Subject: Fixed pyrometer for our crystal pullers

We build and service silicon crystal pullers and need a fixed infrared pyrometer that looks through the puller's quartz window at the heater or the melt. We would take 600 a year, sold as a middle-priced instrument.

It must read 700 to 1800 °C within 25 °C. Targets lie 600 mm to 4 m from its front end, and at 600 mm the measured spot may be 3.5 mm across at most. The fitter must see exactly which spot is being measured, at any distance, whether long- or short-sighted, and without being dazzled by a white-hot heater. He sets the emissivity and reads the temperature on the instrument itself, at the end facing him.

The place beside the window is 250 mm long, with everything drawn out, and 85 mm high above our bracket. The bracket carries at most 1 kg. It has a central 1/4-20 screw and two M5 screws, 9 mm before and behind it along the line of sight; all stand 7 mm proud. Our protective windows have an M22 x 0.75 male thread and a 24 mm head, and must screw into the front.

Our cable has a six-pin push-pull plug, for a panel socket with an M12 x 1 body, and a screen earthed at the cabinet. It brings 24 V DC and takes back an isolated 4 to 20 mA into 500 Ω, and an alarm contact.

The air is dusty, up to 50 °C, with occasional splashes: IP54. People tug the cable and lean on the front end; allow 50 N for each. Our technician should be able to take out the works for repair without losing their aim.

The maker is a small turning and milling shop. It has no moulding or pressing tools, and this volume won't pay for any.

## Design

**What the melt and the window dictate**

Quartz stops long infrared, so the band must be short. A short band also forgives errors: at 1800 °C (2073 K) and 1 µm, 1% error in emissivity gives λT²/c₂ = 1 × 2073² / 14,388 = 299 K, times 1%, or 3 °C. The 25 °C allowance then covers about 8% of error. A two-colour instrument would ignore a dirty window, but with silicon at, say, 0.85 and 1.05 µm its equivalent wavelength is 0.85 × 1.05 / 0.2 = 4.5 µm. Each 1% of imbalance would cost 13 °C. I choose one colour, 0.95 to 1.05 µm, with a silicon photodiode, and set the range at 600 to 2000 °C for margin.

**Seeing the measured spot**

A laser pointer beside the front barrel is about 20 mm off the axis. If it crosses the axis at 1200 mm, it misses by 10 mm at 600 mm, where the spot is 3 mm. A red dot also disappears on a white-hot heater. So the fitter looks through the measuring lens.

A 45° splitter passes infrared to a 0.4 mm pinhole and turns visible light down. A parallel mirror 12.65 mm lower turns it to the rear, onto a reticle at the same optical distance as the pinhole. When the target looks sharp, the measurement is sharp. A relay lens turns the picture upright for the eyepiece.

Splitter and mirror sit on the two long walls of one milled slot. An angle between them would turn the sight line by twice as much, and walls cut in one setting stay parallel. Three set screws shift the reticle up to 0.5 mm to remove what is left, 0.5 / 75 rad or 0.38°.

Two polarisers, one fixed and one in the eyepiece, dim the view from 32% to 0.02% over a quarter turn.

**Focus from 600 mm to 4 m**

The objective is a 20 mm achromat of 75 mm focal length. Its image moves 8.7 mm between the two distances. A fixed lens set midway would be 4.4 mm out at each end; the beam narrows as 3 in 20, so the blur would be 0.65 mm, wider than the pinhole. The lens therefore moves.

I give it 12 mm, because the focal length is only good to 1%. At those limits focus still reaches from 538 mm to 4.8 m. An M28 x 1.5 thread draws the barrel out in eight turns. Its lead angle is 1°, so a push cannot drive it, and a greased O-ring adds drag. A plain sliding barrel would be quicker but would need a clamp. The slide is nickel-plated brass, running in an aluminium cap; a flange stops it inward and a screwed ring outward.

A 3 mm knife edge stands 20 mm before the pinhole. It fixes the cone of light, so the signal does not change as the lens moves, and keeps the barrel walls out of view.

**One core that keeps its aim**

Optics mounted separately in the case would lose alignment at every repair. Instead, one milled aluminium block carries splitter, mirror, stops, reticle, relay tube, detector board and main board. Two M4 screws come up through the mounting block and the case wall into it, and clamp all three together. The core leaves by the front with its aim untouched.

The mounting block is 9 mm thick under the case, which takes the bracket's 7 mm screws.

**A round case sized by its panel**

The rear face must hold a 36 x 12 mm window, three keys, a lamp and a 17 mm eyepiece collar. They fit in a 55.2 mm circle. Around it come the clamping lip, an M60 x 1 thread and a 64 mm outside. A box with gasketed lids would need rows of screws; a round case closes with two threaded rings and O-rings, all lathe work.

The tube is 6061 with a 4.5 mm wall. Bezel and front cap screw onto its ends. The panel plate is pinned against turning, so that the bezel's drag does not twist it.

One closed polyurethane membrane, 0.125 mm thick, seals keys, lamp and display. The key caps lie 0.2 mm behind the plate's face, so that a tall switch is not held down. An overlay with openings guides the finger.

**Cable, signal and earth**

Light at 1 µm rises by exp(14,388/873 − 14,388/2273), about 26,000 times, from 600 to 2000 °C, so the amplifier needs switched gain. At 20 mA, 500 Ω takes 10 V of the loop's voltage. The socket is sunk in a flat seat at the side. Inside, a bare aluminium saddle gives its nut a flat face and connects the cable's screen to the bare bore.

**Making 600 a year**

A die-cast case would need tooling that is ruled out. Round pieces are turned from bar or tube, with mating seats and threads in one chucking and grooves of stock width. The optics block and mounting block are milled, with tool radii in the corners. The panel plate is turned, then milled. Window, membrane, overlay, mirror cover and pinhole disc are laser cut. Case parts are anodised black, with the earthing faces masked.

Lenses, mirrors, filters, photodiode, display, switches, socket, seals and screws are bought.

**Order of assembly**

1. Fit the socket, with its tested lead, in the empty tube.
2. Build the core: mirrors and cover, stops and filter, reticle, relay tube, boards. Set and lock the aim screws with the detector live.
3. Plug in the lead, slide the core in from the front, start its screws through the mounting block, push it forward and tighten them.
4. Build the panel with sight tube, eyepiece and display board. Plug it in and clamp it with the bezel.
5. Fit lens and barrel in the cap, add the stop ring, and screw the cap on to 15 Nm.
6. Calibrate on a blackbody and label.

**Check against the brief**

- Range and 25 °C: to be tested. The weak end is the cold one, where the photocurrent is smallest. Through windows the sum already fails: even clean, each reflects about 7%, so the quartz one and a protective one take about 13%, or 39 °C at 1800 °C. Before release the manual must tell the fitter to set the emissivity times the windows' transmission, 0.87 when clean, and to lower it as deposits grow.
- Spot at 600 mm: to be tested. The lens is 630 mm from the target; with the shortest focal length, 0.4 × (630 − 74.25) / 74.25 = 3.0 mm, before lens blur.
- Distance: met with nominal lenses; to be tested at the worst focal lengths, which give 538 mm to 4.8 m. The far end then has only 0.24 mm of draw to spare, and the core can shift 0.25 mm in the case's screw holes. That is 0.01 mm short, so the core must be pushed forward in them before the screws are tightened; the near end still reaches 549 mm.
- Long- and short-sighted eyes: met only up to about 2 dioptres at worst. Nominal lenses give about 5 dioptres either way from 5 mm of slide. A relay lens 1% off shifts the centre by about 3 dioptres, so one side can shrink to about 2. Before release the relay lens needs a spacer ring chosen by its measured focal length, to restore the 5; the model still lacks this ring, and the room for it has to be worked out.
- Sight on the measured spot: to be tested, once the reticle is set.
- Emissivity and reading at the rear: three keys and a five-digit display face the fitter. The software behind them isn't in the model yet; it must be written, then tested.
- Glare: to be tested on a hot target.
- Length: met, 209 + 12 + 5 = 226 mm of 250 with barrel and eyepiece drawn out, and nowhere more than 123 mm from the central screw. Height: met, 73 mm of 85.
- Mass: met, 870 g of 1 kg.
- Bracket: met, with three threads 9 mm apart and 9 mm deep for screws 7 mm proud. On the 1/4-20 screw alone only friction resists a sideways cable tug, so the M5 screws must be used too.
- Protective window: met. Nearly 12 mm of M22 thread is free behind a 26 mm opening.
- Cable plug: met as to six pins and the M12 x 1 body; the buyer must still be asked for its key and pin order. Current loop and alarm: to be tested.
- 50 N on the front: met with the bracket's M5 screws at 3 Nm. Fully drawn, the lever to the mounting block's front edge is 98 mm, and the rear M4 screw is 44 mm behind that edge: 50 × 98 / 44 = 111 N. Its preload is about 1.2 / (0.2 × 0.004) = 1500 N. The bracket's rear M5 screw, 34 mm behind the edge, takes 144 N. Sideways, friction at the front M4 screw must hold 50 × 142 / 38 = 187 N, and at 0.15 it holds 225 N. The bracket's front M5 screw must hold 50 × 132 / 18 = 367 N. At 2.5 Nm it would hold barely that, so the manual must ask for 3 Nm, which holds 3 / (0.2 × 0.005) × 0.15 = 450 N.
- 50 N on the cable: met. The nut passes it to the saddle, which bears on the bore at about 0.5 MPa. Tipping the mounting block over its side edge puts 50 × 41 / 13 = 158 N on the bracket's screws together, against 3000 N of preload in each M5.
- IP54: to be tested. I claim nothing higher.
- 50 °C: to be tested. About 1 W over 0.033 m² of case adds roughly 3 °C.
- Repair: met, though the instrument must first come off the bracket, the panel must be taken off and unplugged, and the cap needs a strap wrench.
- Tooling: met; no piece made here needs a mould or a press tool.
- Price: not costed. Bought parts and shop hours at 600 a year must be added up before release.

Still open: deposits that take a further 8% of the light before the setting is renewed use up the whole error allowance. We must ask the buyer how fast they grow, and the manual must then fix how often to clean the windows and renew the setting.

Trade-offs I accept: going from 600 mm to 4 m takes nearly six turns; and the key force, estimated at up to 4 N at the lowest switch, is still to be tested.

design.py (build123d, millimetres) builds the pieces and their assembly, and ends with product, the parts list, where each made piece names the folder of its shop programs. Its other words: bodies: what moves as one, the first standing still; joins: how the copies of a body hold; joints: a tree, each at 0 in the pose drawn; after: joints that move first; holds_by: the pair that keeps a setting, or hand, or load; stops: copies that meet at the end of a range; order: each copy with the way it comes from, and how far; show: about six seconds of the product at work; stands: false if it is held, hung or bolted down; mounted: what a wall, door or bench holds; along: threaded on before the wire is fixed; part_of: the larger machine; yearly: how many are made in a year; spec: the ratings, loads, sizes and flows of such a product; harnesses: wires and cables with their ends, holds and runs, cut to length; tolerances: datums, sizes and fits that matter, by piece. Part 1 of 2:

FILE: design.py
"""Infrared pyrometer for a crystal puller, 600 to 2000 C, with screw focus and a through-the-lens sight."""
from collections import namedtuple
from math import sqrt

from build123d import *


# A turned outline is a list of (diameter, z); "C" or "R" and a size chamfer or round that corner.
Thread = namedtuple("Thread", "d pitch start end")
Groove = namedtuple("Groove", "d start width")
Tapped = namedtuple("Tapped", "d pitch depth")
ON_FACE = (Align.CENTER, Align.CENTER, Align.MIN)
UNDER_FACE = (Align.CENTER, Align.CENTER, Align.MAX)

# Case: y runs from the bezel's lip toward the furnace
AXIS_Z, CASE_D = 41, 64
PANEL_Y, REAR_SEAM_Y, LINE_Y, CAP_Y, NOSE_Y = 6.5, 22, 41, 139, 179.5
GRIP_PITCH, GRIP_W, GRIP_D, GRIPS = 5, 0.6, CASE_D - 0.6, 4
CASE_BORE, CASE_M, CASE_PITCH, SPIGOT_L = 55, 60, 1, 13
SEAL_W = 2  # grooves for cords of 1.5
FINE, FINE_RELIEF = 0.75, 1.5  # pitch and relief of the lens threads
THREAD_PLAY = 0.12  # full-profile inserts cut outside threads so much under size, crest and flanks: coated, a pair has 0.08 of play
M25, M4 = Tapped(2.5, 0.45, 5.7), Tapped(4, 0.7, 6.6)
M25_CLEAR, M4_CLEAR = 2.7, 4.5

# Optics: 75 mm objective and 0.4 mm pinhole give a 2.7 mm spot 550 mm before the hood
SIGHT_DROP = 13
FOCAL, RELAY_FOCAL, EYE_FOCAL = 75, 22.5, 20  # each within 1%
FOCUS_STROKE, FAR_DRAW, EYE_STROKE = 12, 0.4, 5  # at its inward stop the objective is drawn for 14 m
PINHOLE_Y, SPLITTER_Y, RELAY_Y = 91, 119, 66.5
IR_LIFT, IR_LAG = 0.35, 0.75  # the splitter's glass lifts the infrared; glass and wavelength put its focus behind the visible one
FOLD = SIGHT_DROP - IR_LIFT
OBJECTIVE_Y = PINHOLE_Y + IR_LAG + FOCAL + FAR_DRAW
RETICLE_Y = PINHOLE_Y + IR_LAG + FOLD  # sharp together with the pinhole
OBJECTIVE_D, OBJECTIVE_T, RELAY_D, RELAY_T, EYE_LENS_D, EYE_LENS_T = 20, 5, 8, 3, 8, 3.5
MIRROR_W, MIRROR_T, RETICLE_D, DIMMER_D, GLASS_T = 12, 1, 8, 8, 2
STOP_D, STOP_T, PINHOLE_D, FILTER_D = 8, 0.3, 0.4, 10

# Mounting block
MOUNT_Y, MOUNT_L, MOUNT_W, MOUNT_H, MOUNT_R = 86, 50, 26, 11.5, 1
MOUNT_SCREWS, MOUNT_SINK_D, MOUNT_SINK = [(-19, 0), (19, 0)], 8, 5  # done up to 1.2 Nm, which their soft washers bear
MOUNT_SEAT_Z = AXIS_Z - CASE_D / 2 - 1.1  # floor of the O-ring seats under the tube
TRIPOD = Tapped(6.35, 1.27, MOUNT_H)  # 1/4-20 UNC, ISO 1222
BRACKET, BRACKET_HOLES = Tapped(5, 0.8, MOUNT_H), [(-9, 0), (9, 0)]  # M5

# Body tube: its bore stays bare, and joins the optics block through saddle, nut and socket to the cable's earthed screen
BODY_Y = REAR_SEAM_Y - SPIGOT_L
BODY_FRONT = CAP_Y - BODY_Y
BODY_L = BODY_FRONT + SPIGOT_L
PILOT_D, PILOT_L, MOUTH_D, LEAD_IN = 58.6, 2.5, CASE_BORE + 1, 1.5  # the panel's seal passes clear of the notches
KEY_NOTCH_W, PRY_W, PRY_H = 2.2, 5, 1.2  # one notch for the panel's pin, two to lever the panel out
BODY_OUT = [(PILOT_D, 0), (PILOT_D, PILOT_L), (CASE_M, PILOT_L + 0.7), (CASE_M, SPIGOT_L), (CASE_D, SPIGOT_L, "C", 0.3),
            (CASE_D, BODY_FRONT, "C", 0.3), (CASE_M, BODY_FRONT), (CASE_M, BODY_L, "C", 0.7)]
BODY_IN = [(MOUTH_D, 0, "C", 0.2), (MOUTH_D, PILOT_L), (CASE_BORE, PILOT_L + LEAD_IN), (CASE_BORE, BODY_L, "C", 0.3)]
BODY_RELIEF, CAP_SEAL = Groove(58, SPIGOT_L - SEAL_W, SEAL_W), Groove(58, BODY_FRONT + LEAD_IN, SEAL_W)
BODY_THREADS = [Thread(CASE_M, CASE_PITCH, PILOT_L, BODY_RELIEF.start), Thread(CASE_M, CASE_PITCH, BODY_FRONT + 5.5, BODY_L)]
BODY_LINE = Groove(GRIP_D, LINE_Y - BODY_Y, GRIP_W)
SOCKET_Y, SOCKET_SEAT_D, SOCKET_SEAT_X, SOCKET_D = 33.5, 20, 29.5, 15
SOCKET_M, SOCKET_FLATS, SOCKET_L, SOCKET_CUP_L, NUT_AF, NUT_T = 12, 10.5, 16, 3, 14, 2.5  # push-pull size 1, M12 x 1
SOCKET_HOLE_D, SOCKET_HOLE_FLATS = SOCKET_M + 0.2, SOCKET_FLATS + 0.2
GASKET_T, SADDLE_D, SADDLE_T = 0.5, 17, 7  # the saddle gives the nut a flat seat, and its spanner room
SADDLE_OUT = [(SADDLE_D, 0, "C", 0.3), (SADDLE_D, SADDLE_T)]
SOCKET_PINS = [p.position for p in PolarLocations(3, 6)]
LABEL_Y, LABEL_W, LABEL_ARC, LABEL_T = 24.5, 16, 80, 0.15

# Bezel: it stops short of the body's shoulder, so that it clamps the panel
BEZEL_L, LIP_D = REAR_SEAM_Y - 0.4, 56
BEZEL_OUT = [(CASE_D, 0, "R", 1.5), (CASE_D, BEZEL_L, "C", 0.3)]
BEZEL_IN = [(59, 0, "R", 0.8), (LIP_D, PANEL_Y - 0.5), (LIP_D, PANEL_Y), (CASE_M, PANEL_Y), (CASE_M, BEZEL_L)]
BEZEL_GRIPS = [Groove(GRIP_D, REAR_SEAM_Y - GRIP_PITCH * (i + 1) - GRIP_W / 2, GRIP_W) for i in range(GRIPS)]
BEZEL_RELIEF = Groove(CASE_M + 0.4, PANEL_Y, 3)
BEZEL_THREAD = Thread(CASE_M, CASE_PITCH, PANEL_Y + BEZEL_RELIEF.width, BEZEL_L)

# Front cap, with the nose that guides the focus slide; a strap wrench does it up to 15 Nm, and undoes it for repairs
CAP_L, CAP_FACE, NOSE_D = NOSE_Y - CAP_Y, 23, 35
CAP_FLOOR, CAP_MOUTH_D, CAP_MOUTH, GUIDE_D, FOCUS_M, FOCUS_PITCH = SPIGOT_L + 0.5, 60.4, 6, 30, 28, 1.5
CAP_OUT = [(CASE_D, 0, "C", 0.3), (CASE_D, CAP_FACE, "R", 1.5), (NOSE_D, CAP_FACE, "R", 0.5), (NOSE_D, CAP_L, "C", 0.3)]
CAP_IN = [(CAP_MOUTH_D + 1.2, 0), (CAP_MOUTH_D, LEAD_IN), (CAP_MOUTH_D, CAP_MOUTH), (CASE_M, CAP_MOUTH), (CASE_M, CAP_FLOOR),
          (FOCUS_M, CAP_FLOOR), (FOCUS_M, CAP_FACE), (GUIDE_D, CAP_FACE), (GUIDE_D, CAP_L - 1), (GUIDE_D + 0.8, CAP_L)]
CAP_GRIPS = [Groove(GRIP_D, GRIP_PITCH * (i + 1) - GRIP_W / 2, GRIP_W) for i in range(GRIPS)]
CAP_RELIEF = Groove(CAP_MOUTH_D, CAP_FLOOR - 2, 2)
CAP_THREADS = [Thread(CASE_M, CASE_PITCH, CAP_MOUTH, CAP_RELIEF.start), Thread(FOCUS_M, FOCUS_PITCH, CAP_FLOOR, CAP_FACE)]

# Focus slide: z = 0 is the back of its bright flange, which meets the nose at the inward stop
FLANGE_D, FLANGE_T = 36.5, 2.5
JOURNAL_D, JOURNAL_Z, SLIDE_BORE, SLIDE_END = GUIDE_D - 0.08, CAP_FACE - CAP_L + 0.5, 17, 9
TAIL_M, TAIL_L, RING_M, LENS_M = 24, 6, 30, 22
TAIL_Z = CAP_FLOOR - CAP_L - FOCUS_STROKE
LENS_Z = OBJECTIVE_Y - NOSE_Y - OBJECTIVE_T / 2
LENS_TOP = LENS_Z + OBJECTIVE_T
LENS_SEAL, LENS_RELIEF = Groove(22.4, LENS_Z + 1.2, SEAL_W), Groove(LENS_M + 0.3, LENS_TOP - 0.5, SEAL_W)
SLIDE_OUT = [(TAIL_M, TAIL_Z - TAIL_L, "C", 0.5), (TAIL_M, TAIL_Z), (FOCUS_M, TAIL_Z, "C", 1), (FOCUS_M, JOURNAL_Z),
             (JOURNAL_D, JOURNAL_Z, "C", 0.3), (JOURNAL_D, 0), (FLANGE_D, 0, "C", 0.7), (FLANGE_D, FLANGE_T),
             (RING_M, FLANGE_T), (RING_M, SLIDE_END, "C", 0.5)]
SLIDE_IN = [(SLIDE_BORE, TAIL_Z - TAIL_L), (SLIDE_BORE, LENS_Z), (OBJECTIVE_D + 0.06, LENS_Z),
            (OBJECTIVE_D + 0.06, LENS_RELIEF.start, "C", 0.3), (LENS_M, LENS_RELIEF.start), (LENS_M, SLIDE_END)]
SLIDE_SEAL = Groove(27.4, JOURNAL_Z + 1.2, SEAL_W)
SLIDE_RELIEFS = [Groove(TAIL_M - 1.2, TAIL_Z - FINE_RELIEF, FINE_RELIEF), Groove(FOCUS_M - 2.2, JOURNAL_Z - 3, 3),
                 Groove(RING_M - 1.2, FLANGE_T, FINE_RELIEF)]
SLIDE_THREADS = [Thread(TAIL_M, FINE, TAIL_Z - TAIL_L, SLIDE_RELIEFS[0].start),
                 Thread(FOCUS_M, FOCUS_PITCH, TAIL_Z, SLIDE_RELIEFS[1].start),
                 Thread(RING_M, FINE, FLANGE_T + FINE_RELIEF, SLIDE_END)]
LENS_THREAD = Thread(LENS_M, FINE, LENS_RELIEF.start + LENS_RELIEF.width, SLIDE_END)

# Focus ring, stop ring and lens ring
RING_D, RING_L = 37, 15
RING_FLOOR, HOOD_D = 8, 26
RING_OUT = [(RING_D, 0, "C", 0.3), (RING_D, RING_L, "R", 1)]
RING_IN = [(RING_M, 0), (RING_M, RING_FLOOR), (HOOD_D, RING_FLOOR), (HOOD_D, RING_FLOOR + 1), (HOOD_D + 5, RING_L)]
RING_RELIEF = Groove(RING_M + 0.3, RING_FLOOR - FINE_RELIEF, FINE_RELIEF)
RING_THREAD = Thread(RING_M, FINE, 0, RING_RELIEF.start)
STOP_RING_D, SPANNER_HOLES, SPANNER_D, SPANNER_DEPTH = 34, [(-14.5, 0), (14.5, 0)], 2.5, 3
STOP_RING_OUT = [(STOP_RING_D, 0, "C", 0.3), (STOP_RING_D, TAIL_L, "C", 0.3)]
STOP_RING_IN = [(TAIL_M, 0), (TAIL_M, TAIL_L)]
STOP_RING_THREAD = Thread(TAIL_M, FINE, 0, TAIL_L)
LENS_RING_L, LENS_SLOT_W, LENS_SLOT_H = 7, 2, 1
LENS_RING_OUT = [(LENS_M, 0, "C", 0.5), (LENS_M, LENS_RING_L, "C", 0.5)]
LENS_RING_IN = [(SLIDE_BORE, 0), (SLIDE_BORE, LENS_RING_L)]
LENS_RING_THREAD = Thread(LENS_M, FINE, 0, LENS_RING_L)

# Distance scale: the tick that leaves the nose presets the draw within 1 mm, and the sight finds the sharp focus
SCALE_DISTANCES, HOOD_DEPTH = (4000, 2000, 1000, 700, 550), NOSE_Y + FLANGE_T + RING_L - OBJECTIVE_Y
SCALE_TICKS = [Groove(JOURNAL_D - 0.4, round(FAR_DRAW - FOCAL**2 / (far + HOOD_DEPTH - FOCAL), 1) - 0.25, 0.5) for far in SCALE_DISTANCES]

# Eyecup and eyepiece tube: z = 0 is the shoulder between them, at the sight tube's mouth
# The eyepiece pulls out to suit the eye, 2.5 dioptres a mm; a quarter turn crosses its polariser with the sight tube's and dims the view
SIGHT_Y, COLLAR_D, CUP_D, CUP_L, NECK_D, EYE_HOLE_D = 4.5, 16.9, 20, 16.5, 14.5, 5
EYE_M, EYE_THREAD_L, EYE_SEAT_Z, EYE_BORE, STEM_L, LIGHT_D = 10, 6, -13.5, 12, 26, 7
STEM_D = EYE_BORE - 0.06
CUP_OUT = [(CUP_D, -CUP_L, "R", 0.5), (CUP_D, -CUP_L + 1.5), (NECK_D, -CUP_L + 4, "R", 2), (NECK_D, 0, "C", 0.2)]
CUP_THREAD = Thread(EYE_M, FINE, -EYE_THREAD_L - 2, 0)
EYE_SEAT_D, CUP_CORE_Z = EYE_LENS_D + 0.1, CUP_THREAD.start - 2 * FINE
CUP_IN = [(CUP_D - 2, -CUP_L), (13, -CUP_L + 1.5), (EYE_HOLE_D, -CUP_L + 1.5), (EYE_HOLE_D, EYE_SEAT_Z), (EYE_SEAT_D, EYE_SEAT_Z),
          (EYE_SEAT_D, CUP_CORE_Z), (EYE_M - FINE, CUP_CORE_Z), (EYE_M - FINE, CUP_THREAD.start), (EYE_M, CUP_THREAD.start), (EYE_M, 0)]
GUIDE_SCREW_Z, GUIDE_SCREW_L = 16, 4  # its tip stands in the stem's wide groove
TRACK = Groove(8.6, GUIDE_SCREW_Z - M25.d / 2 - 0.5, M25.d + EYE_STROKE + 0.5)
GLASS_SEAT = GLASS_T + 0.2
STEM_OUT = [(EYE_M, -EYE_THREAD_L, "C", 0.5), (EYE_M, 0), (STEM_D, 0), (STEM_D, STEM_L, "C", 0.3)]
STEM_IN = [(LIGHT_D, -EYE_THREAD_L), (LIGHT_D, STEM_L - GLASS_SEAT), (DIMMER_D + 0.1, STEM_L - GLASS_SEAT), (DIMMER_D + 0.1, STEM_L)]
STEM_SEAL = Groove(9.6, 8, SEAL_W)
STEM_RELIEF = Groove(EYE_M - 1.2, -FINE_RELIEF, FINE_RELIEF)
STEM_THREAD = Thread(EYE_M, FINE, -EYE_THREAD_L, -FINE_RELIEF)

# Optics block: its origin is where the objective's axis leaves its rear face
BLOCK_Y, BLOCK_L, BLOCK_W, BLOCK_TOP, FOOT_L, FOOT_TOP = 85, 48, 22, 9, 22, -20.5
BEAM_D, CELL_D, CELL_DEPTH, VIEW_D = 8, FILTER_D + 0.2, 26, 6
SIGHT_PORT, PORT_SPIGOT = Tapped(12, 1, 10.5), 7.5
RETICLE_ROOM_D, RETICLE_FLOOR = SIGHT_PORT.d - SIGHT_PORT.pitch, RETICLE_Y - BLOCK_Y + GLASS_SEAT - GLASS_T
AIM_X, AIM_ANGLES, AIM_SCREW_L, AIM_SPOT_D, AIM_SPOT_R = 13.5, (60, 180, 300), 6, 3.5, 11.5
AIM_WAYS = [Pos(AIM_X, 0, -SIGHT_DROP) * Rot(angle, 0, 0) for angle in AIM_ANGLES]
SLOT_AT, SLOT_L, SLOT_R, SLOT_ANGLE = (SPLITTER_Y - BLOCK_Y, -FOLD / 2), 28, 3.25, 45
SLOT_W, SLOT_DEPTH = FOLD / sqrt(2) + 2 * MIRROR_T, (BLOCK_W + MIRROR_W) / 2
FOOT_SCREWS = [(MOUNT_Y - BLOCK_Y + x, y) for x, y in MOUNT_SCREWS]
COVER_W, COVER_H, COVER_T, COVER_HOLE_D, COVER_SCREWS = 28, 32, 1, 3, [(-10, 12), (10, -12)]

# Aperture stop: through its knife edge the pinhole sees the objective's glass and no wall, at any focus
APERTURE_D, APERTURE_L = 3, BLOCK_Y + CELL_DEPTH - PINHOLE_Y + STOP_T
APERTURE_OUT = [(CELL_D - 0.08, 0, "C", 0.2), (CELL_D - 0.08, APERTURE_L, "C", 0.3)]
APERTURE_IN = [(STOP_D + 0.2, 0), (STOP_D + 0.2, STOP_T), (LIGHT_D, STOP_T), (LIGHT_D, APERTURE_L - 1),
               (APERTURE_D, APERTURE_L - 0.3), (APERTURE_D, APERTURE_L)]

# Reticle cell: three set screws shift it up to 0.5 mm, until the aiming circle lies on the pinhole's spot
RETICLE_CELL_D, RETICLE_CELL_L = RETICLE_ROOM_D - 1, RETICLE_FLOOR - PORT_SPIGOT - 0.2
RETICLE_CELL_OUT = [(RETICLE_CELL_D, 0, "C", 0.2), (RETICLE_CELL_D, RETICLE_CELL_L, "C", 0.2)]
RETICLE_CELL_IN = [(RETICLE_D + 0.1, 0), (RETICLE_D + 0.1, GLASS_SEAT), (LIGHT_D, GLASS_SEAT), (LIGHT_D, RETICLE_CELL_L)]

# Relay tube: the lens in its mouth images the reticle 1.4 times, where the eye lens's focus lies near mid stroke
SIGHT_D, RELAY_SEAT = 14, RELAY_T + 1
RELAY_TUBE_Y = RELAY_Y - RELAY_SEAT
RELAY_SHOULDER = BLOCK_Y - RELAY_TUBE_Y
RELAY_L = RELAY_SHOULDER + PORT_SPIGOT
RELAY_OUT = [(SIGHT_D, 0, "C", 0.3), (SIGHT_D, RELAY_SHOULDER), (SIGHT_PORT.d, RELAY_SHOULDER), (SIGHT_PORT.d, RELAY_L, "C", 0.7)]
RELAY_IN = [(RELAY_D + 0.1, 0), (RELAY_D + 0.1, RELAY_SEAT), (LIGHT_D, RELAY_SEAT), (LIGHT_D, RELAY_L)]
RELAY_RELIEF = Groove(SIGHT_PORT.d - 1.4, RELAY_SHOULDER, 2)
RELAY_THREAD = Thread(SIGHT_PORT.d, SIGHT_PORT.pitch, RELAY_SHOULDER + RELAY_RELIEF.width, RELAY_L)

# Panel: places are (left, up) from the case's axis, rectangles (width, height, corner radius)
LCD_AT, LAMP_AT, SIGHT_AT = (0, 9.5), (0, -0.5), (0, -SIGHT_DROP)
KEYS = {"set": (18, -9.5), "up": (-16, -4.5), "down": (-14.5, -14.5)}
WINDOW, KEY_CAP, LAMP_VIEW_D = (36, 12, 1.5), (7, 6.5, 1.5), 3.5
OVERLAY_D, OVERLAY_HOLE_D, OVERLAY_T = LIP_D - 0.8, COLLAR_D + 0.5, 0.2
MEMBRANE_T, KEY_HOLE = 0.125, (8, 7.5, 2)  # the elastic membrane and the switch under it yield to 4 N
KEY_GAP = 0.2  # the caps lie so far behind the plate's face, and the membrane holds no tall switch down
SWITCH_HOLE_D, LAMP_HOLE_D = 9, 4
LCD_BODY, LCD_HOLE, LCD_VIEW, REBATE, WINDOW_T = (38, 13.5, 1.5), (38.6, 14.1, 1.7), (34, 10, 1.7), (36.4, 12.4, 1.7), 2
PANEL_T, PANEL_WEB, PANEL_RIM, PANEL_SPIGOT_D, PANEL_PORT = 10.2, 3, BODY_Y - PANEL_Y, CASE_BORE - 0.1, Tapped(18, 1, 8.5)
PANEL_OUT = [(PILOT_D, 0, "C", 0.2), (PILOT_D, PANEL_RIM), (PANEL_SPIGOT_D, PANEL_RIM), (PANEL_SPIGOT_D, PANEL_T, "C", 0.3)]
PANEL_SEAL = Groove(52.6, PANEL_RIM + PILOT_L + LEAD_IN, SEAL_W)
PIN_D, PIN_L, PIN_HOLE_D, PIN_DEPTH, PIN_Z = 2, 6, 1.98, 5, PANEL_RIM + 1.2  # it takes the bezel's drag
PANEL_SCREWS = [(22.5, 1.5), (-22.5, 1.5), (13, -18), (-9.5, -21.5)]

# Sight tube: screwed into the panel, it comes off with it, eyepiece and all, and ends clear of the relay tube
SIGHT_L, COLLAR_L = RELAY_TUBE_Y - SIGHT_Y - 1, 30
DIMMER_Z = SIGHT_L - GLASS_SEAT
SIGHT_SHOULDER, SIGHT_FLANGE_D, SIGHT_FLANGE_T = PANEL_Y + PANEL_T - SIGHT_Y, 20, 1.5
VENT_D, VENT_Z = 2, STEM_L - 0.5  # into the case, so that no suction draws the eyepiece back
SIGHT_RELIEF = Groove(PANEL_PORT.d - 1.4, SIGHT_SHOULDER - 2, 2)
SIGHT_THREAD = Thread(PANEL_PORT.d, PANEL_PORT.pitch, SIGHT_SHOULDER - 6.5, SIGHT_RELIEF.start)
SIGHT_OUT = [(COLLAR_D, 0, "C", 0.4), (COLLAR_D, SIGHT_THREAD.start), (PANEL_PORT.d, SIGHT_THREAD.start + 0.5),
             (PANEL_PORT.d, SIGHT_SHOULDER), (SIGHT_FLANGE_D, SIGHT_SHOULDER), (SIGHT_FLANGE_D, SIGHT_SHOULDER + SIGHT_FLANGE_T),
             (COLLAR_D, SIGHT_SHOULDER + SIGHT_FLANGE_T), (COLLAR_D, COLLAR_L), (SIGHT_D, COLLAR_L + 3), (SIGHT_D, SIGHT_L, "C", 1)]
SIGHT_IN = [(EYE_BORE + 1, 0), (EYE_BORE, LEAD_IN), (EYE_BORE, STEM_L + 1), (LIGHT_D, STEM_L + 1), (LIGHT_D, DIMMER_Z),
            (DIMMER_D + 0.1, DIMMER_Z), (DIMMER_D + 0.1, SIGHT_L)]

# Boards
BOARD_T, BOARD_W, SPACER_L, LEAD_HOLE_D = 1.6, 44, 2, 0.9
MAIN_Y, MAIN_L, MAIN_SCREWS = 103, 60, [(x, y) for x in (-11, 11) for y in (-7.5, 7.5)]
MAIN_Z = BLOCK_TOP + SPACER_L
DETECTOR_H, DETECTOR_UP, DETECTOR_SCREWS = 15.5, 2.25, [(-8.5, -1.5), (8.5, -1.5)]
DIODE_LEADS = [(-2.54, 0), (2.54, 0)]  # TO-5
DISPLAY_D, DISPLAY_HOLE_D, DISPLAY_Y = 54, 18, PANEL_Y + PANEL_T + SPACER_L
LCD_LEADS = [(2.54 * (i - 1.5), 5) for i in range(4)]
LAMP_LEADS = [(-1.27, 0), (1.27, 0)]
SWITCH_W, SWITCH_H, PLUNGER_D, SWITCH_STROKE, KEY_CAP_H, PLUNGER_TOP = 6, 3.5, 3.5, 0.25, 4, PANEL_T + SPACER_L - KEY_GAP
LCD_H, LAMP_H = PLUNGER_TOP - PANEL_WEB - 0.5, PLUNGER_TOP - 0.5


def half_section(outside, inside):
    corners = outside + inside[::-1]
    with BuildSketch() as sketch:
        Polygon(*[(d / 2, z) for d, z, *_ in corners], align=None)
        for d, z, kind, size in (c for c in corners if len(c) == 4):
            (chamfer if kind == "C" else fillet)(sketch.vertices().sort_by_distance((d / 2, z))[0], size)
    return Plane.XZ * sketch.face()


def cut_grooves(*grooves, inside=False):
    for d, z, width in grooves:
        large, small = (d, 0) if inside else (2 * d, d)
        revolve(half_section([(large, z), (large, z + width)], [(small, z), (small, z + width)]), Axis.Z, mode=Mode.SUBTRACT)


def shifted(points, by):
    return [(x + by[0], y + by[1]) for x, y in points]


def make_body_tube():
    seat = Plane((-SOCKET_SEAT_X, 0, SOCKET_Y - BODY_Y), x_dir=(0, 0, 1), z_dir=(-1, 0, 0))
    with BuildPart() as body:
        revolve(half_section(BODY_OUT, BODY_IN), Axis.Z)
        cut_grooves(BODY_LINE, BODY_RELIEF, CAP_SEAL)
        Box(CASE_D, PRY_W, PRY_H, align=ON_FACE, mode=Mode.SUBTRACT)
        with Locations((0, MOUTH_D / 2)):
            Box(KEY_NOTCH_W, 4, PILOT_L, align=ON_FACE, mode=Mode.SUBTRACT)
        with Locations(seat):
            Cylinder(SOCKET_SEAT_D / 2, 5, align=ON_FACE, mode=Mode.SUBTRACT)
        with BuildSketch(seat):
            Circle(SOCKET_HOLE_D / 2)
            Rectangle(SOCKET_SEAT_D, SOCKET_HOLE_FLATS, mode=Mode.INTERSECT)
        extrude(amount=-5, mode=Mode.SUBTRACT)
        with Locations(*[Plane((0, -CASE_BORE / 2, MOUNT_Y + x - BODY_Y), z_dir=(0, -1, 0)) for x, _ in MOUNT_SCREWS]):
            Cylinder(M4_CLEAR / 2, 12, mode=Mode.SUBTRACT)
    return body.part


def make_socket_saddle():
    with BuildPart() as saddle:
        revolve(half_section(SADDLE_OUT, [(SOCKET_HOLE_D, 0), (SOCKET_HOLE_D, SADDLE_T)]), Axis.Z)
        with Locations((0, 0, SADDLE_T - CASE_BORE / 2)):
            Cylinder(CASE_BORE / 2, 2 * SADDLE_D, rotation=(0, 90, 0), mode=Mode.INTERSECT)
    return saddle.part


def make_bezel():
    with BuildPart() as bezel:
        revolve(half_section(BEZEL_OUT, BEZEL_IN), Axis.Z)
        cut_grooves(*BEZEL_GRIPS)
        cut_grooves(BEZEL_RELIEF, inside=True)
    return bezel.part


def make_front_cap():
    with BuildPart() as cap:
        revolve(half_section(CAP_OUT, CAP_IN), Axis.Z)
        cut_grooves(*CAP_GRIPS)
        cut_grooves(CAP_RELIEF, inside=True)
    return cap.part


def make_focus_slide():
    with BuildPart() as slide:
        revolve(half_section(SLIDE_OUT, SLIDE_IN), Axis.Z)
        cut_grooves(SLIDE_SEAL, *SLIDE_RELIEFS, *SCALE_TICKS)
        cut_grooves(LENS_SEAL, LENS_RELIEF, inside=True)
    return slide.part


def make_focus_ring():
    with BuildPart() as ring:
        revolve(half_section(RING_OUT, RING_IN), Axis.Z)
        cut_grooves(RING_RELIEF, inside=True)
    return ring.part


def make_stop_ring():
    with BuildPart() as ring:
        revolve(half_section(STOP_RING_OUT, STOP_RING_IN), Axis.Z)
        with Locations(Rot(180, 0, 0)), Locations(*SPANNER_HOLES):
            Hole(SPANNER_D / 2, SPANNER_DEPTH)
    return ring.part


def make_lens_ring():
    with BuildPart() as ring:
        revolve(half_section(LENS_RING_OUT, LENS_RING_IN), Axis.Z)
        with Locations((0, 0, LENS_RING_L)):
            Box(LENS_M + 2, LENS_SLOT_W, LENS_SLOT_H, align=UNDER_FACE, mode=Mode.SUBTRACT)
    return ring.part


def make_aperture_stop():
    with BuildPart() as stop:
        revolve(half_section(APERTURE_OUT, APERTURE_IN), Axis.Z)
    return stop.part


def make_reticle_cell():
    with BuildPart() as cell:
        revolve(half_section(RETICLE_CELL_OUT, RETICLE_CELL_IN), Axis.Z)
    return cell.part


def make_relay_tube():
    with BuildPart() as tube:
        revolve(half_section(RELAY_OUT, RELAY_IN), Axis.Z)
        cut_grooves(RELAY_RELIEF)
    return tube.part


def make_sight_tube():
    with BuildPart() as tube:
        revolve(half_section(SIGHT_OUT, SIGHT_IN), Axis.Z)
        cut_grooves(SIGHT_RELIEF)
        with Locations(Plane((0, 0, GUIDE_SCREW_Z), z_dir=(0, 1, 0))):
            Cylinder(M25.d / 2, COLLAR_D, align=ON_FACE, mode=Mode.SUBTRACT)
        with Locations(Plane((0, 0, VENT_Z), z_dir=(0, 1, 0))):
            Cylinder(VENT_D / 2, COLLAR_D, align=ON_FACE, mode=Mode.SUBTRACT)
    return tube.part


def make_eyepiece_tube():
    with BuildPart() as tube:
        revolve(half_section(STEM_OUT, STEM_IN), Axis.Z)
        cut_grooves(STEM_SEAL, STEM_RELIEF, TRACK)
    return tube.part


def make_eyecup():
    with BuildPart() as cup:
        revolve(half_section(CUP_OUT, CUP_IN), Axis.Z)
    return cup.part


def make_panel_plate():
    with BuildPart() as plate:
        revolve(half_section(PANEL_OUT, [(0, 0), (0, PANEL_T)]), Axis.Z)
        cut_grooves(PANEL_SEAL)
        with BuildSketch():
            with Locations(LCD_AT):
                RectangleRounded(*LCD_VIEW)
            with Locations(*KEYS.values()):
                RectangleRounded(*KEY_HOLE)
        extrude(amount=PANEL_WEB, mode=Mode.SUBTRACT)
        with BuildSketch(), Locations(LCD_AT):
            RectangleRounded(*REBATE)
        extrude(amount=WINDOW_T, mode=Mode.SUBTRACT)
        with BuildSketch(Plane.XY.offset(PANEL_WEB)), Locations(LCD_AT):
            RectangleRounded(*LCD_HOLE)
        extrude(amount=PANEL_T, mode=Mode.SUBTRACT)
        with Locations((0, 0, PANEL_T)):
            with Locations(*KEYS.values()):
                Hole(SWITCH_HOLE_D / 2, PANEL_T - PANEL_WEB)
            with Locations(LAMP_AT):
                Hole(LAMP_HOLE_D / 2)
            with Locations(SIGHT_AT):
                CounterBoreHole((PANEL_PORT.d - PANEL_PORT.pitch) / 2, PANEL_PORT.d / 2, PANEL_PORT.depth)
            with Locations(*PANEL_SCREWS):
                Hole(M25.d / 2, M25.depth)
        with Locations(Plane((0, PANEL_SPIGOT_D / 2, PIN_Z), z_dir=(0, 1, 0))):
            Hole(PIN_HOLE_D / 2, PIN_DEPTH)
    return plate.part


def make_window():
    with BuildPart() as window:
        with BuildSketch():
            RectangleRounded(*WINDOW)
        extrude(amount=WINDOW_T)
    return window.part


def make_membrane():
    """One closed film of clear polyurethane, 90 Shore A, seals keys, display and lamp; over keys and lamp it is bare of adhesive."""
    with BuildPart() as membrane:
        Cylinder(OVERLAY_D / 2, MEMBRANE_T, align=ON_FACE)
        with Locations(SIGHT_AT):
            Hole(OVERLAY_HOLE_D / 2)
    return membrane.part


def make_overlay():
    # The keypad's top ply: its edges guide the finger, in place of rims embossed in the thin membrane
    with BuildPart() as overlay:
        with BuildSketch():
            Circle(OVERLAY_D / 2)
            with Locations(SIGHT_AT):
                Circle(OVERLAY_HOLE_D / 2, mode=Mode.SUBTRACT)
            with Locations(LAMP_AT):
                Circle(LAMP_VIEW_D / 2, mode=Mode.SUBTRACT)
            with Locations(LCD_AT):
                RectangleRounded(*WINDOW, mode=Mode.SUBTRACT)
            with Locations(*KEYS.values()):
                RectangleRounded(*KEY_CAP, mode=Mode.SUBTRACT)
        extrude(amount=OVERLAY_T)
    return overlay.part


def make_label():
    with BuildPart() as label:
        with BuildSketch(Plane.XZ):
            with Locations((CASE_D / 2, 0)):
                Rectangle(LABEL_T, LABEL_W, align=Align.MIN)
        revolve(axis=Axis.Z, revolution_arc=LABEL_ARC)
    return label.part


def make_mounting_block():
    with BuildPart() as block:
        with BuildSketch():
            RectangleRounded(MOUNT_L, MOUNT_W, MOUNT_R)
        extrude(amount=MOUNT_H)
        with Locations((0, 0, AXIS_Z)):
            Cylinder(CASE_D / 2, MOUNT_L, rotation=(0, 90, 0), mode=Mode.SUBTRACT)
        with Locations(Rot(180, 0, 0)):
            Hole(TRIPOD.d / 2)
            with Locations(*BRACKET_HOLES):
                Hole(BRACKET.d / 2)
            with Locations(*MOUNT_SCREWS):
                CounterBoreHole(M4_CLEAR / 2, MOUNT_SINK_D / 2, MOUNT_SINK)
        with Locations((0, 0, MOUNT_SEAT_Z)), Locations(*MOUNT_SCREWS):
            Cylinder(MOUNT_SINK_D / 2, MOUNT_H, align=ON_FACE, mode=Mode.SUBTRACT)
    return block.part


def make_optics_block():
    side = Plane.XZ.offset(BLOCK_W / 2)
    with BuildPart() as block:
        with BuildSketch(Plane.YZ.offset(-FOOT_L)):
            Circle(CASE_BORE / 2)
            with Locations((0, BLOCK_TOP)):
                Rectangle(BLOCK_W, CASE_BORE, align=(Align.CENTER, Align.MAX), mode=Mode.INTERSECT)
        extrude(amount=FOOT_L + BLOCK_L)
        with Locations((-FOOT_L / 2, 0, FOOT_TOP)):
            Box(FOOT_L, BLOCK_W, CASE_BORE, align=ON_FACE, mode=Mode.SUBTRACT)
        # The long walls of one slot seat the splitter and the fold mirror, and keep them parallel
        with BuildSketch(side), Locations(SLOT_AT):
            RectangleRounded(SLOT_L, SLOT_W, SLOT_R, rotation=SLOT_ANGLE)
        extrude(amount=-SLOT_DEPTH, mode=Mode.SUBTRACT)
        with Locations(side), Locations(*shifted(COVER_SCREWS, SLOT_AT)):
            Hole(M25.d / 2, M25.depth)
        with Locations(Plane((0, 0, 0), x_dir=(0, -1, 0), z_dir=(-1, 0, 0))):
            CounterBoreHole(BEAM_D / 2, CELL_D / 2, CELL_DEPTH)
            with Locations(SIGHT_AT):
                Hole(SIGHT_PORT.d / 2, SIGHT_PORT.depth)
                CounterBoreHole(VIEW_D / 2, RETICLE_ROOM_D / 2, RETICLE_FLOOR, RETICLE_FLOOR + VIEW_D)
            with Locations(*DETECTOR_SCREWS):
                Hole(M25.d / 2, M25.depth)
        with Locations(*AIM_WAYS), Locations((0, 0, AIM_SPOT_R)):
            CounterBoreHole(M25.d / 2, AIM_SPOT_D / 2, 0, AIM_SPOT_R - 4)
        with Locations((MAIN_Y - BLOCK_Y, 0, BLOCK_TOP)), Locations(*MAIN_SCREWS):
            Hole(M25.d / 2, M25.depth)
        with Locations(Pos(0, 0, -CASE_BORE / 2) * Rot(180, 0, 0)):
            with Locations(FOOT_SCREWS[0]):
                Hole(M4.d / 2)
            with Locations(FOOT_SCREWS[1]):
                Hole(M4.d / 2, M4.depth)
    return block.part


def make_mirror_cover():
    with BuildPart() as cover:
        with BuildSketch():
            RectangleRounded(COVER_W, COVER_H, 2)
        extrude(amount=COVER_T)
        with Locations(*COVER_SCREWS):
            Hole(COVER_HOLE_D / 2)
    return cover.part


def make_field_stop():
    with BuildPart() as stop:
        Cylinder(STOP_D / 2, STOP_T, align=ON_FACE)
        Hole(PINHOLE_D / 2)
    return stop.part


def make_main_board():
    with BuildPart() as board:
        with BuildSketch():
            RectangleRounded(MAIN_L, BOARD_W, 1)
        extrude(amount=BOARD_T)
        with Locations(*MAIN_SCREWS):
            Hole(M25_CLEAR / 2)
    return board.part


def make_detector_board():
    with BuildPart() as board:
        with BuildSketch(), Locations((0, DETECTOR_UP)):
            RectangleRounded(BOARD_W, DETECTOR_H, 1)
        extrude(amount=BOARD_T)
        with Locations(*DETECTOR_SCREWS):
            Hole(M25_CLEAR / 2)
        with Locations(*DIODE_LEADS):
            Hole(LEAD_HOLE_D / 2)
    return board.part


def make_display_board():
    with BuildPart() as board:
        Cylinder(DISPLAY_D / 2, BOARD_T, align=ON_FACE)
        with Locations(SIGHT_AT):
            Hole(DISPLAY_HOLE_D / 2)
        with Locations(*PANEL_SCREWS):
            Hole(M25_CLEAR / 2)
        with Locations(*shifted(LCD_LEADS, LCD_AT), *shifted(LAMP_LEADS, LAMP_AT)):
            Hole(LEAD_HOLE_D / 2)
    return board.part


# Bought parts, by their outsides and in one material each; O-rings at their free size
def make_glass(d, edge, crown=0.0, clear=0.0):
    """A bevelled disc; with a crown over its clear diameter, a lens."""
    with BuildPart() as glass:
        Cylinder(d / 2, edge, align=ON_FACE)
        chamfer(glass.edges().filter_by(GeomType.CIRCLE), 0.2)
        if crown:
            with BuildSketch(Plane.XZ):
                with BuildLine():
                    TangentArc((0, edge + crown), (clear / 2, edge), tangent=(1, 0))
                    Polyline((clear / 2, edge), (0, edge), (0, edge + crown))
                make_face()
            revolve(axis=Axis.Z)
    return glass.part


def make_mirror():
    with BuildPart() as mirror:
        Box(MIRROR_W, MIRROR_W, MIRROR_T, align=UNDER_FACE)
    return mirror.part


def make_o_ring(bore, cord):
    with BuildPart() as ring:
        Torus((bore + cord) / 2, cord / 2)
    return ring.part


def make_sleeve(d, bore, length):
    with BuildPart() as sleeve:
        Cylinder(d / 2, length, align=ON_FACE)
        Hole(bore / 2)
    return sleeve.part


def make_screw(d, length, head_d, head_h):
    with BuildPart() as screw:
        Cylinder(d / 2, length, align=UNDER_FACE)
        Cylinder(head_d / 2, head_h, align=ON_FACE)
    return screw.part


def make_pin():
    with BuildPart() as pin:
        Cylinder(PIN_D / 2, PIN_L, align=ON_FACE)
        chamfer(pin.edges().filter_by(GeomType.CIRCLE), 0.2)
    return pin.part


def make_set_screw(length):
    with BuildPart() as screw:
        Cylinder(M25.d / 2, length, align=UNDER_FACE)
        chamfer(screw.edges().sort_by(Axis.Z)[0], 0.3)
        with BuildSketch():
            RegularPolygon(1.3 / 2, 6, major_radius=False)
        extrude(amount=-1.5, mode=Mode.SUBTRACT)
    return screw.part


def add_leads(places, top=0.0):
    with Locations((0, 0, top)), Locations(*places):
        Cylinder(0.3, top + BOARD_T + 1, align=UNDER_FACE)


def make_photodiode():
    with BuildPart() as diode:
        Cylinder(9.1 / 2, 0.5, align=ON_FACE)
        Cylinder(8.2 / 2, 5, align=ON_FACE)
        add_leads(DIODE_LEADS)
    return diode.part


def make_lcd():
    with BuildPart() as lcd:
        with BuildSketch():
            RectangleRounded(*LCD_BODY)
        extrude(amount=LCD_H)
        add_leads(LCD_LEADS)
    return lcd.part


def make_lamp():
    with BuildPart() as lamp:
        Cylinder(1.5, LAMP_H, align=ON_FACE)
        fillet(lamp.edges().sort_by(Axis.Z)[-1], 1.2)
        Cylinder(1.9, 3.5, align=ON_FACE)
        add_leads(LAMP_LEADS)
    return lamp.part


def make_switch():
    with BuildPart() as switch:
        Box(SWITCH_W, SWITCH_W, SWITCH_H, align=ON_FACE)
        with Locations((0, 0, SWITCH_H)):
            Hole(PLUNGER_D / 2 + 0.05, SWITCH_H / 2 + SWITCH_STROKE)
    return switch.part


def make_switch_plunger():
    with BuildPart() as plunger:
        with BuildSketch():
            RectangleRounded(*KEY_CAP)
        extrude(amount=-KEY_CAP_H)
        fillet(plunger.edges().group_by(Axis.Z)[-1], 0.5)
        Cylinder(PLUNGER_D / 2, PLUNGER_TOP - SWITCH_H / 2, align=UNDER_FACE)
    return plunger.part


def make_socket():
    with BuildPart() as socket:
        revolve(half_section([(SOCKET_M, -SOCKET_L), (SOCKET_M, 0), (SOCKET_D, 0), (SOCKET_D, 1.2, "C", 0.3)],
                             [(0, -SOCKET_L), (0, -3.5), (9, -3.5), (9, 0), (12.5, 1.2)]), Axis.Z)
        with Locations((0, 0, 0.5)), Locations(*SOCKET_PINS):
            Cylinder(0.5, SOCKET_L + SOCKET_CUP_L + 0.5, align=UNDER_FACE)
        with Locations((4.75, 0, 0)):
            Box(1.5, 1.5, 4, align=UNDER_FACE)
        with GridLocations(0, SOCKET_FLATS + 2, 1, 2):
            Box(SOCKET_M, 2, SOCKET_L, align=UNDER_FACE, mode=Mode.SUBTRACT)
    return socket.part


def make_socket_nut():
    with BuildPart() as nut:
        with BuildSketch():
            RegularPolygon(NUT_AF / 2, 6, major_radius=False)
        extrude(amount=NUT_T)
        Hole(SOCKET_M / 2)
    return nut.part


def level(y, z):
    """An upright place whose x points to the furnace."""
    return Pos(0, y, z) * Rot(0, 0, 90)


def ahead(y, at=(0, 0)):
    """A place whose z points to the furnace."""
    return Plane((-at[0], y, AXIS_Z + at[1]), x_dir=(-1, 0, 0), z_dir=(0, 1, 0)).location


def astern(y, at=(0, 0)):
    """A place whose z points to the eye."""
    return ahead(y, at) * Rot(0, 180, 0)


def aside(x, y, z=0):
    """A place whose z points to the socket's side."""
    return Plane((x, y, AXIS_Z + z), x_dir=(0, 1, 0), z_dir=(1, 0, 0)).location


def in_groove(groove):
    return Pos(0, 0, groove.start + groove.width / 2)

if __name__ == "__main__":
    slide_at, sight_at, detector_at = ahead(NOSE_Y), ahead(SIGHT_Y, SIGHT_AT), astern(BLOCK_Y - SPACER_L)
    mount_at, block_at, main_at = level(MOUNT_Y, 0), level(BLOCK_Y, AXIS_Z), level(MAIN_Y, AXIS_Z + MAIN_Z)
    cover_at = aside(BLOCK_W / 2, SPLITTER_Y, -FOLD / 2)
    posts = [board * Pos(*at) for board, screws in ((detector_at, DETECTOR_SCREWS), (main_at, MAIN_SCREWS),
                                                    (ahead(DISPLAY_Y), PANEL_SCREWS)) for at in screws]
    switch, plunger = make_switch(), make_switch_plunger()
    polariser, aim_screw = make_glass(DIMMER_D, GLASS_T), make_set_screw(AIM_SCREW_L)
    spacer, board_screw = make_sleeve(5, M25_CLEAR, SPACER_L), make_screw(M25.d, 8, 5, 2.1)
    cover_screw, mount_screw = make_screw(M25.d, 5, 5, 2.1), make_screw(M4.d, 14, 7, 4)
    assembly = Compound(children=[
        ahead(BODY_Y) * make_body_tube(),  # Body tube-1
        ahead(0) * make_bezel(),  # Bezel-1
        ahead(CAP_Y) * make_front_cap(),  # Front cap-1
        ahead(BODY_Y) * in_groove(CAP_SEAL) * make_o_ring(57, 1.5),  # Cap seal-1
        ahead(LABEL_Y) * Rot(0, 0, 90 - LABEL_ARC / 2) * make_label(),  # Label-1
        mount_at * make_mounting_block(),  # Mounting block-1
        *[mount_at * Pos(x, y, MOUNT_SEAT_Z + 0.6) * make_o_ring(5, 1.5) for x, y in MOUNT_SCREWS],  # Mount seal
        *[mount_at * Pos(x, y, MOUNT_SINK - GASKET_T) * make_sleeve(7, 4.1, GASKET_T) for x, y in MOUNT_SCREWS],  # Mount washer
        *[mount_at * Pos(x, y, MOUNT_SINK - GASKET_T) * Rot(180, 0, 0) * mount_screw for x, y in MOUNT_SCREWS],  # Mount screw
        slide_at * make_focus_slide(),  # Focus slide-1
        slide_at * Pos(0, 0, FLANGE_T) * make_focus_ring(),  # Focus ring-1
        slide_at * Pos(0, 0, TAIL_Z - TAIL_L) * make_stop_ring(),  # Stop ring-1
        slide_at * in_groove(SLIDE_SEAL) * make_o_ring(27, 1.5),  # Focus seal-1
        slide_at * Pos(0, 0, LENS_Z) * make_glass(OBJECTIVE_D, OBJECTIVE_T, 0.9, SLIDE_BORE),  # Objective lens-1
        slide_at * in_groove(LENS_SEAL) * make_o_ring(20, 1.5),  # Lens seal-1
        slide_at * Pos(0, 0, LENS_TOP) * make_lens_ring(),  # Lens ring-1
        block_at * make_optics_block(),  # Optics block-1
        level(SPLITTER_Y, AXIS_Z) * Rot(0, 180 - SLOT_ANGLE, 0) * make_mirror(),  # Beam splitter-1
        level(SPLITTER_Y, AXIS_Z - FOLD) * Rot(0, -SLOT_ANGLE, 0) * make_mirror(),  # Fold mirror-1
        cover_at * make_mirror_cover(),  # Mirror cover-1
        *[cover_at * Pos(*at, COVER_T) * cover_screw for at in COVER_SCREWS],  # Cover screw
        ahead(PINHOLE_Y - STOP_T) * make_aperture_stop(),  # Aperture stop-1
        astern(PINHOLE_Y) * make_field_stop(),  # Field stop-1
        astern(PINHOLE_Y - STOP_T) * make_glass(FILTER_D, GLASS_T),  # Band filter-1
        astern(RETICLE_Y, SIGHT_AT) * make_glass(RETICLE_D, GLASS_T),  # Reticle-1
        astern(BLOCK_Y + RETICLE_FLOOR, SIGHT_AT) * make_reticle_cell(),  # Reticle cell-1
        *[block_at * way * Pos(0, 0, RETICLE_CELL_D / 2 + AIM_SCREW_L) * aim_screw for way in AIM_WAYS],  # Aim screw
        ahead(RELAY_TUBE_Y, SIGHT_AT) * make_relay_tube(),  # Relay tube-1
        astern(RELAY_Y, SIGHT_AT) * make_glass(RELAY_D, RELAY_T, 0.6, LIGHT_D),  # Relay lens-1
        sight_at * make_sight_tube(),  # Sight tube-1
        *[sight_at * Pos(0, 0, z) * polariser for z in (DIMMER_Z, STEM_L - GLASS_SEAT)],  # Dimming filter
        level(SIGHT_Y + GUIDE_SCREW_Z, AXIS_Z - SIGHT_DROP + COLLAR_D / 2) * make_set_screw(GUIDE_SCREW_L),  # Guide screw-1
        sight_at * make_eyepiece_tube(),  # Eyepiece tube-1
        sight_at * in_groove(STEM_SEAL) * make_o_ring(9.5, 1.5),  # Eyepiece seal-1
        sight_at * make_eyecup(),  # Eyecup-1
        astern(SIGHT_Y + EYE_SEAT_Z + EYE_LENS_T, SIGHT_AT) * make_glass(EYE_LENS_D, EYE_LENS_T, 0.5, EYE_HOLE_D),  # Eye lens-1
        ahead(PANEL_Y) * make_panel_plate(),  # Panel plate-1
        ahead(PANEL_Y) * in_groove(PANEL_SEAL) * make_o_ring(52, 1.5),  # Panel seal-1
        level(PANEL_Y + PIN_Z, AXIS_Z + PILOT_D / 2 - PIN_L) * make_pin(),  # Panel pin-1
        ahead(PANEL_Y, LCD_AT) * make_window(),  # Window-1
        ahead(PANEL_Y - MEMBRANE_T) * make_membrane(),  # Membrane-1
        ahead(PANEL_Y - MEMBRANE_T - OVERLAY_T) * make_overlay(),  # Overlay-1
        *[astern(DISPLAY_Y, at) * switch for at in KEYS.values()],  # Switch
        *[astern(DISPLAY_Y - PLUNGER_TOP, at) * plunger for at in KEYS.values()],  # Switch plunger
        ahead(DISPLAY_Y) * make_display_board(),  # Display board-1
        astern(DISPLAY_Y, LCD_AT) * make_lcd(),  # LCD-1
        astern(DISPLAY_Y, LAMP_AT) * make_lamp(),  # Status LED-1
        detector_at * make_detector_board(),  # Detector board-1
        ahead(BLOCK_Y - SPACER_L) * make_photodiode(),
        ahead(BLOCK_Y - 0.8) * make_o_ring(8, 2),  # Light seal-1
        main_at * make_main_board(),  # Main board-1
        *[post * Pos(0, 0, -SPACER_L) * spacer for post in posts],  # Spacer
        *[post * Pos(0, 0, BOARD_T) * board_screw for post in posts],  # Board screw
        aside(SOCKET_SEAT_X, SOCKET_Y) * make_sleeve(SOCKET_D, SOCKET_M, GASKET_T),  # Socket washer-1
        aside(SOCKET_SEAT_X + GASKET_T, SOCKET_Y) * make_socket(),  # Socket-1
        aside(CASE_BORE / 2 - SADDLE_T, SOCKET_Y) * make_socket_saddle(),  # Socket saddle-1
        aside(CASE_BORE / 2 - SADDLE_T - NUT_T, SOCKET_Y) * make_socket_nut(),  # Socket nut-1
    ])


def made(name, material, finish, male=(), female=(), **more):
    threads = [{"male": t in male, "d": t.d, "pitch": t.pitch, "from": [0, 0, t.start], "to": [0, 0, t.end]} for t in (*male, *female)]
    return {name: {"folder": name.lower().replace(" ", "_"), "material": material, "finish": finish, "threads": threads, **more}}


def optic(name, grams, finish="clear"):
    return {"bought": name, "material": "glass", "finish": finish, "grams": grams}


def seal(size, **more):
    return {"bought": f"ORING {size}", "material": "rubber FKM", **more}


def copies(name, first, last):
    return [f"{name}-{n}" for n in range(first, last + 1)]


def put(names, way=None, travel=30):
    step = {"put": [names] if isinstance(names, str) else names}
    return {**step, "from": way, "travel": travel} if way else step


def wires(nets, start, end, size):
    # Every wire is given the 50 mA that none exceeds
    colours = ("red", "black", "yellow", "green", "blue", "white", "orange", "violet")
    return [[net, f"{start}.{n}", f"{end}.{n}", f"{size} {colour}", 0.05] for n, (net, colour) in enumerate(zip(nets, colours), 1)]


ALUMINIUM, CASE_BLACK, BLACK = "aluminium 6061-T6", "#303137 anodised", "#141416 anodised"
FRONT, REAR, RIGHT, LEFT, ABOVE, BELOW = [0, 1, 0], [0, -1, 0], [1, 0, 0], [-1, 0, 0], [0, 0, 1], [0, 0, -1]
GREASE = "PFPE damping grease"  # it does not fog glass; also on the focus thread and both case threads
SWITCH = {"bought": "tactile switch 6 x 6 with square cap, 12 V 50 mA, 1.6 N, spring return", "material": "PA6"}
SOCKET_NETS = ["+24V", "GND", "LOOP_IN", "LOOP_OUT", "ALARM_C", "ALARM_E"]
DISPLAY_NETS = ["+3V3", "GND", "SDA", "SCL", "KEY_SET", "KEY_UP", "KEY_DOWN", "LAMP"]
DETECTOR_NETS = ["+3V3", "GND", "AMBIENT", "SIGNAL", "BIAS", "GAIN"]
DETECTOR_WAYS = len(DETECTOR_NETS) + 1  # one way spare, so that the 24 V plug does not fit
CUPS_X = SOCKET_SEAT_X + GASKET_T - SOCKET_L - SOCKET_CUP_L
FOCUS_TURN = 360 * FOCUS_STROKE / FOCUS_PITCH

product = {
    "name": "Crystal puller infrared pyrometer",
    "yearly": 600,
    "part_of": "crystal puller",
    "stands": False,
    "mounted": ["Mounting block-1"],
    "pieces": {
        **made("Body tube", ALUMINIUM, CASE_BLACK, male=BODY_THREADS),
        **made("Bezel", ALUMINIUM, CASE_BLACK, female=[BEZEL_THREAD]),
        **made("Front cap", ALUMINIUM, CASE_BLACK, female=CAP_THREADS),
        **made("Mounting block", ALUMINIUM, BLACK),
        **made("Socket saddle", ALUMINIUM, "aluminium"),
        **made("Focus slide", "brass C360", "nickel", male=SLIDE_THREADS, female=[LENS_THREAD], inside="black paint"),
        **made("Focus ring", ALUMINIUM, BLACK, female=[RING_THREAD]),
        **made("Stop ring", ALUMINIUM, BLACK, female=[STOP_RING_THREAD]),
        **made("Lens ring", ALUMINIUM, BLACK, male=[LENS_RING_THREAD]),
        **made("Optics block", ALUMINIUM, BLACK, threads=[{"male": False, "d": SIGHT_PORT.d, "pitch": SIGHT_PORT.pitch,
                                                           "from": [0, 0, -SIGHT_DROP], "to": [SIGHT_PORT.depth, 0, -SIGHT_DROP]}]),
        **made("Mirror cover", "aluminium 5052-H32", BLACK),
        **made("Field stop", "brass C260", "blackened brass"),
        **made("Aperture stop", "brass C360", "blackened brass"),
        **made("Reticle cell", "brass C360", "blackened brass"),
        **made("Relay tube", ALUMINIUM, BLACK, male=[RELAY_THREAD]),
        **made("Sight tube", ALUMINIUM, "#55575e anodised", male=[SIGHT_THREAD]),
        **made("Eyepiece tube", "brass C360", "blackened brass", male=[STEM_THREAD]),
        **made("Eyecup", ALUMINIUM, BLACK, female=[CUP_THREAD]),
        **made("Panel plate", ALUMINIUM, BLACK, threads=[{"male": False, "d": PANEL_PORT.d, "pitch": PANEL_PORT.pitch,
                                                          "from": [*SIGHT_AT, PANEL_T], "to": [*SIGHT_AT, PANEL_T - PANEL_PORT.depth]}]),
        **made("Window", "acrylic", "clear"),
        **made("Membrane", "rubber PU", "clear"),
        **made("Overlay", "PET", "#8b93a3 plastic"),
        **made("Label", "PET", "white plastic"),
        **made("Main board", "FR4", "green plastic"),
        **made("Detector board", "FR4", "green plastic"),
        **made("Display board", "FR4", "green plastic"),
        "Objective lens": optic(f"achromat {OBJECTIVE_D} mm, f {FOCAL}", 5),
        "Relay lens": optic(f"achromat {RELAY_D} mm, f {RELAY_FOCAL}", 0.5),
        "Eye lens": optic(f"achromat {EYE_LENS_D} mm, f {EYE_FOCAL}", 1),
        "Beam splitter": optic("cold mirror 12 x 12 x 1, 45 degrees", 0.4),
        "Fold mirror": optic("front-surface mirror 12 x 12 x 1", 0.4, "chrome"),
        "Reticle": optic("glass reticle 8 x 2 with aiming circle", 0.3),
        "Band filter": optic("band-pass glass 950 to 1050 nm, 10 x 2", 0.4, "#401820 glass"),
        "Dimming filter": optic("linear polarising glass 8 x 2; a pair passes 32%, crossed 0.02%", 0.3, "#606060 glass"),
        "Photodiode": {"bought": "silicon photodiode TO-5, 13 mm2", "material": "nickel alloy Kovar", "finish": "nickel", "grams": 1},
        "LCD": {"bought": "LCD module 38 x 13.5, five digits, I2C, 3.3 V 0.02 W", "material": "glass", "finish": "#c3d2c4 plastic", "grams": 6},
        "Status LED": {"bought": "LED lamp 3 mm green 2 V 5 mA, on a spacer", "material": "PC", "finish": "#aab5ae plastic", "grams": 0.2},
        "Switch": {**SWITCH, "finish": "black plastic", "grams": 0.2},
        "Switch plunger": {**SWITCH, "finish": "#eef0f2 plastic", "grams": 0.2},
        "Socket": {"bought": "sealed push-pull panel socket, 6 pins, solder cups, 60 V 2 A", "material": "brass C360", "finish": "nickel", "grams": 9,
                   "threads": [{"male": True, "d": SOCKET_M, "pitch": 1, "from": [0, 0, 0], "to": [0, 0, -SOCKET_L]}]},
        "Socket nut": {"bought": "panel nut M12 x 1", "material": "brass C360", "finish": "nickel", "grams": 1.2,
                       "threads": [{"male": False, "d": SOCKET_M, "pitch": 1, "from": [0, 0, 0], "to": [0, 0, NUT_T]}]},
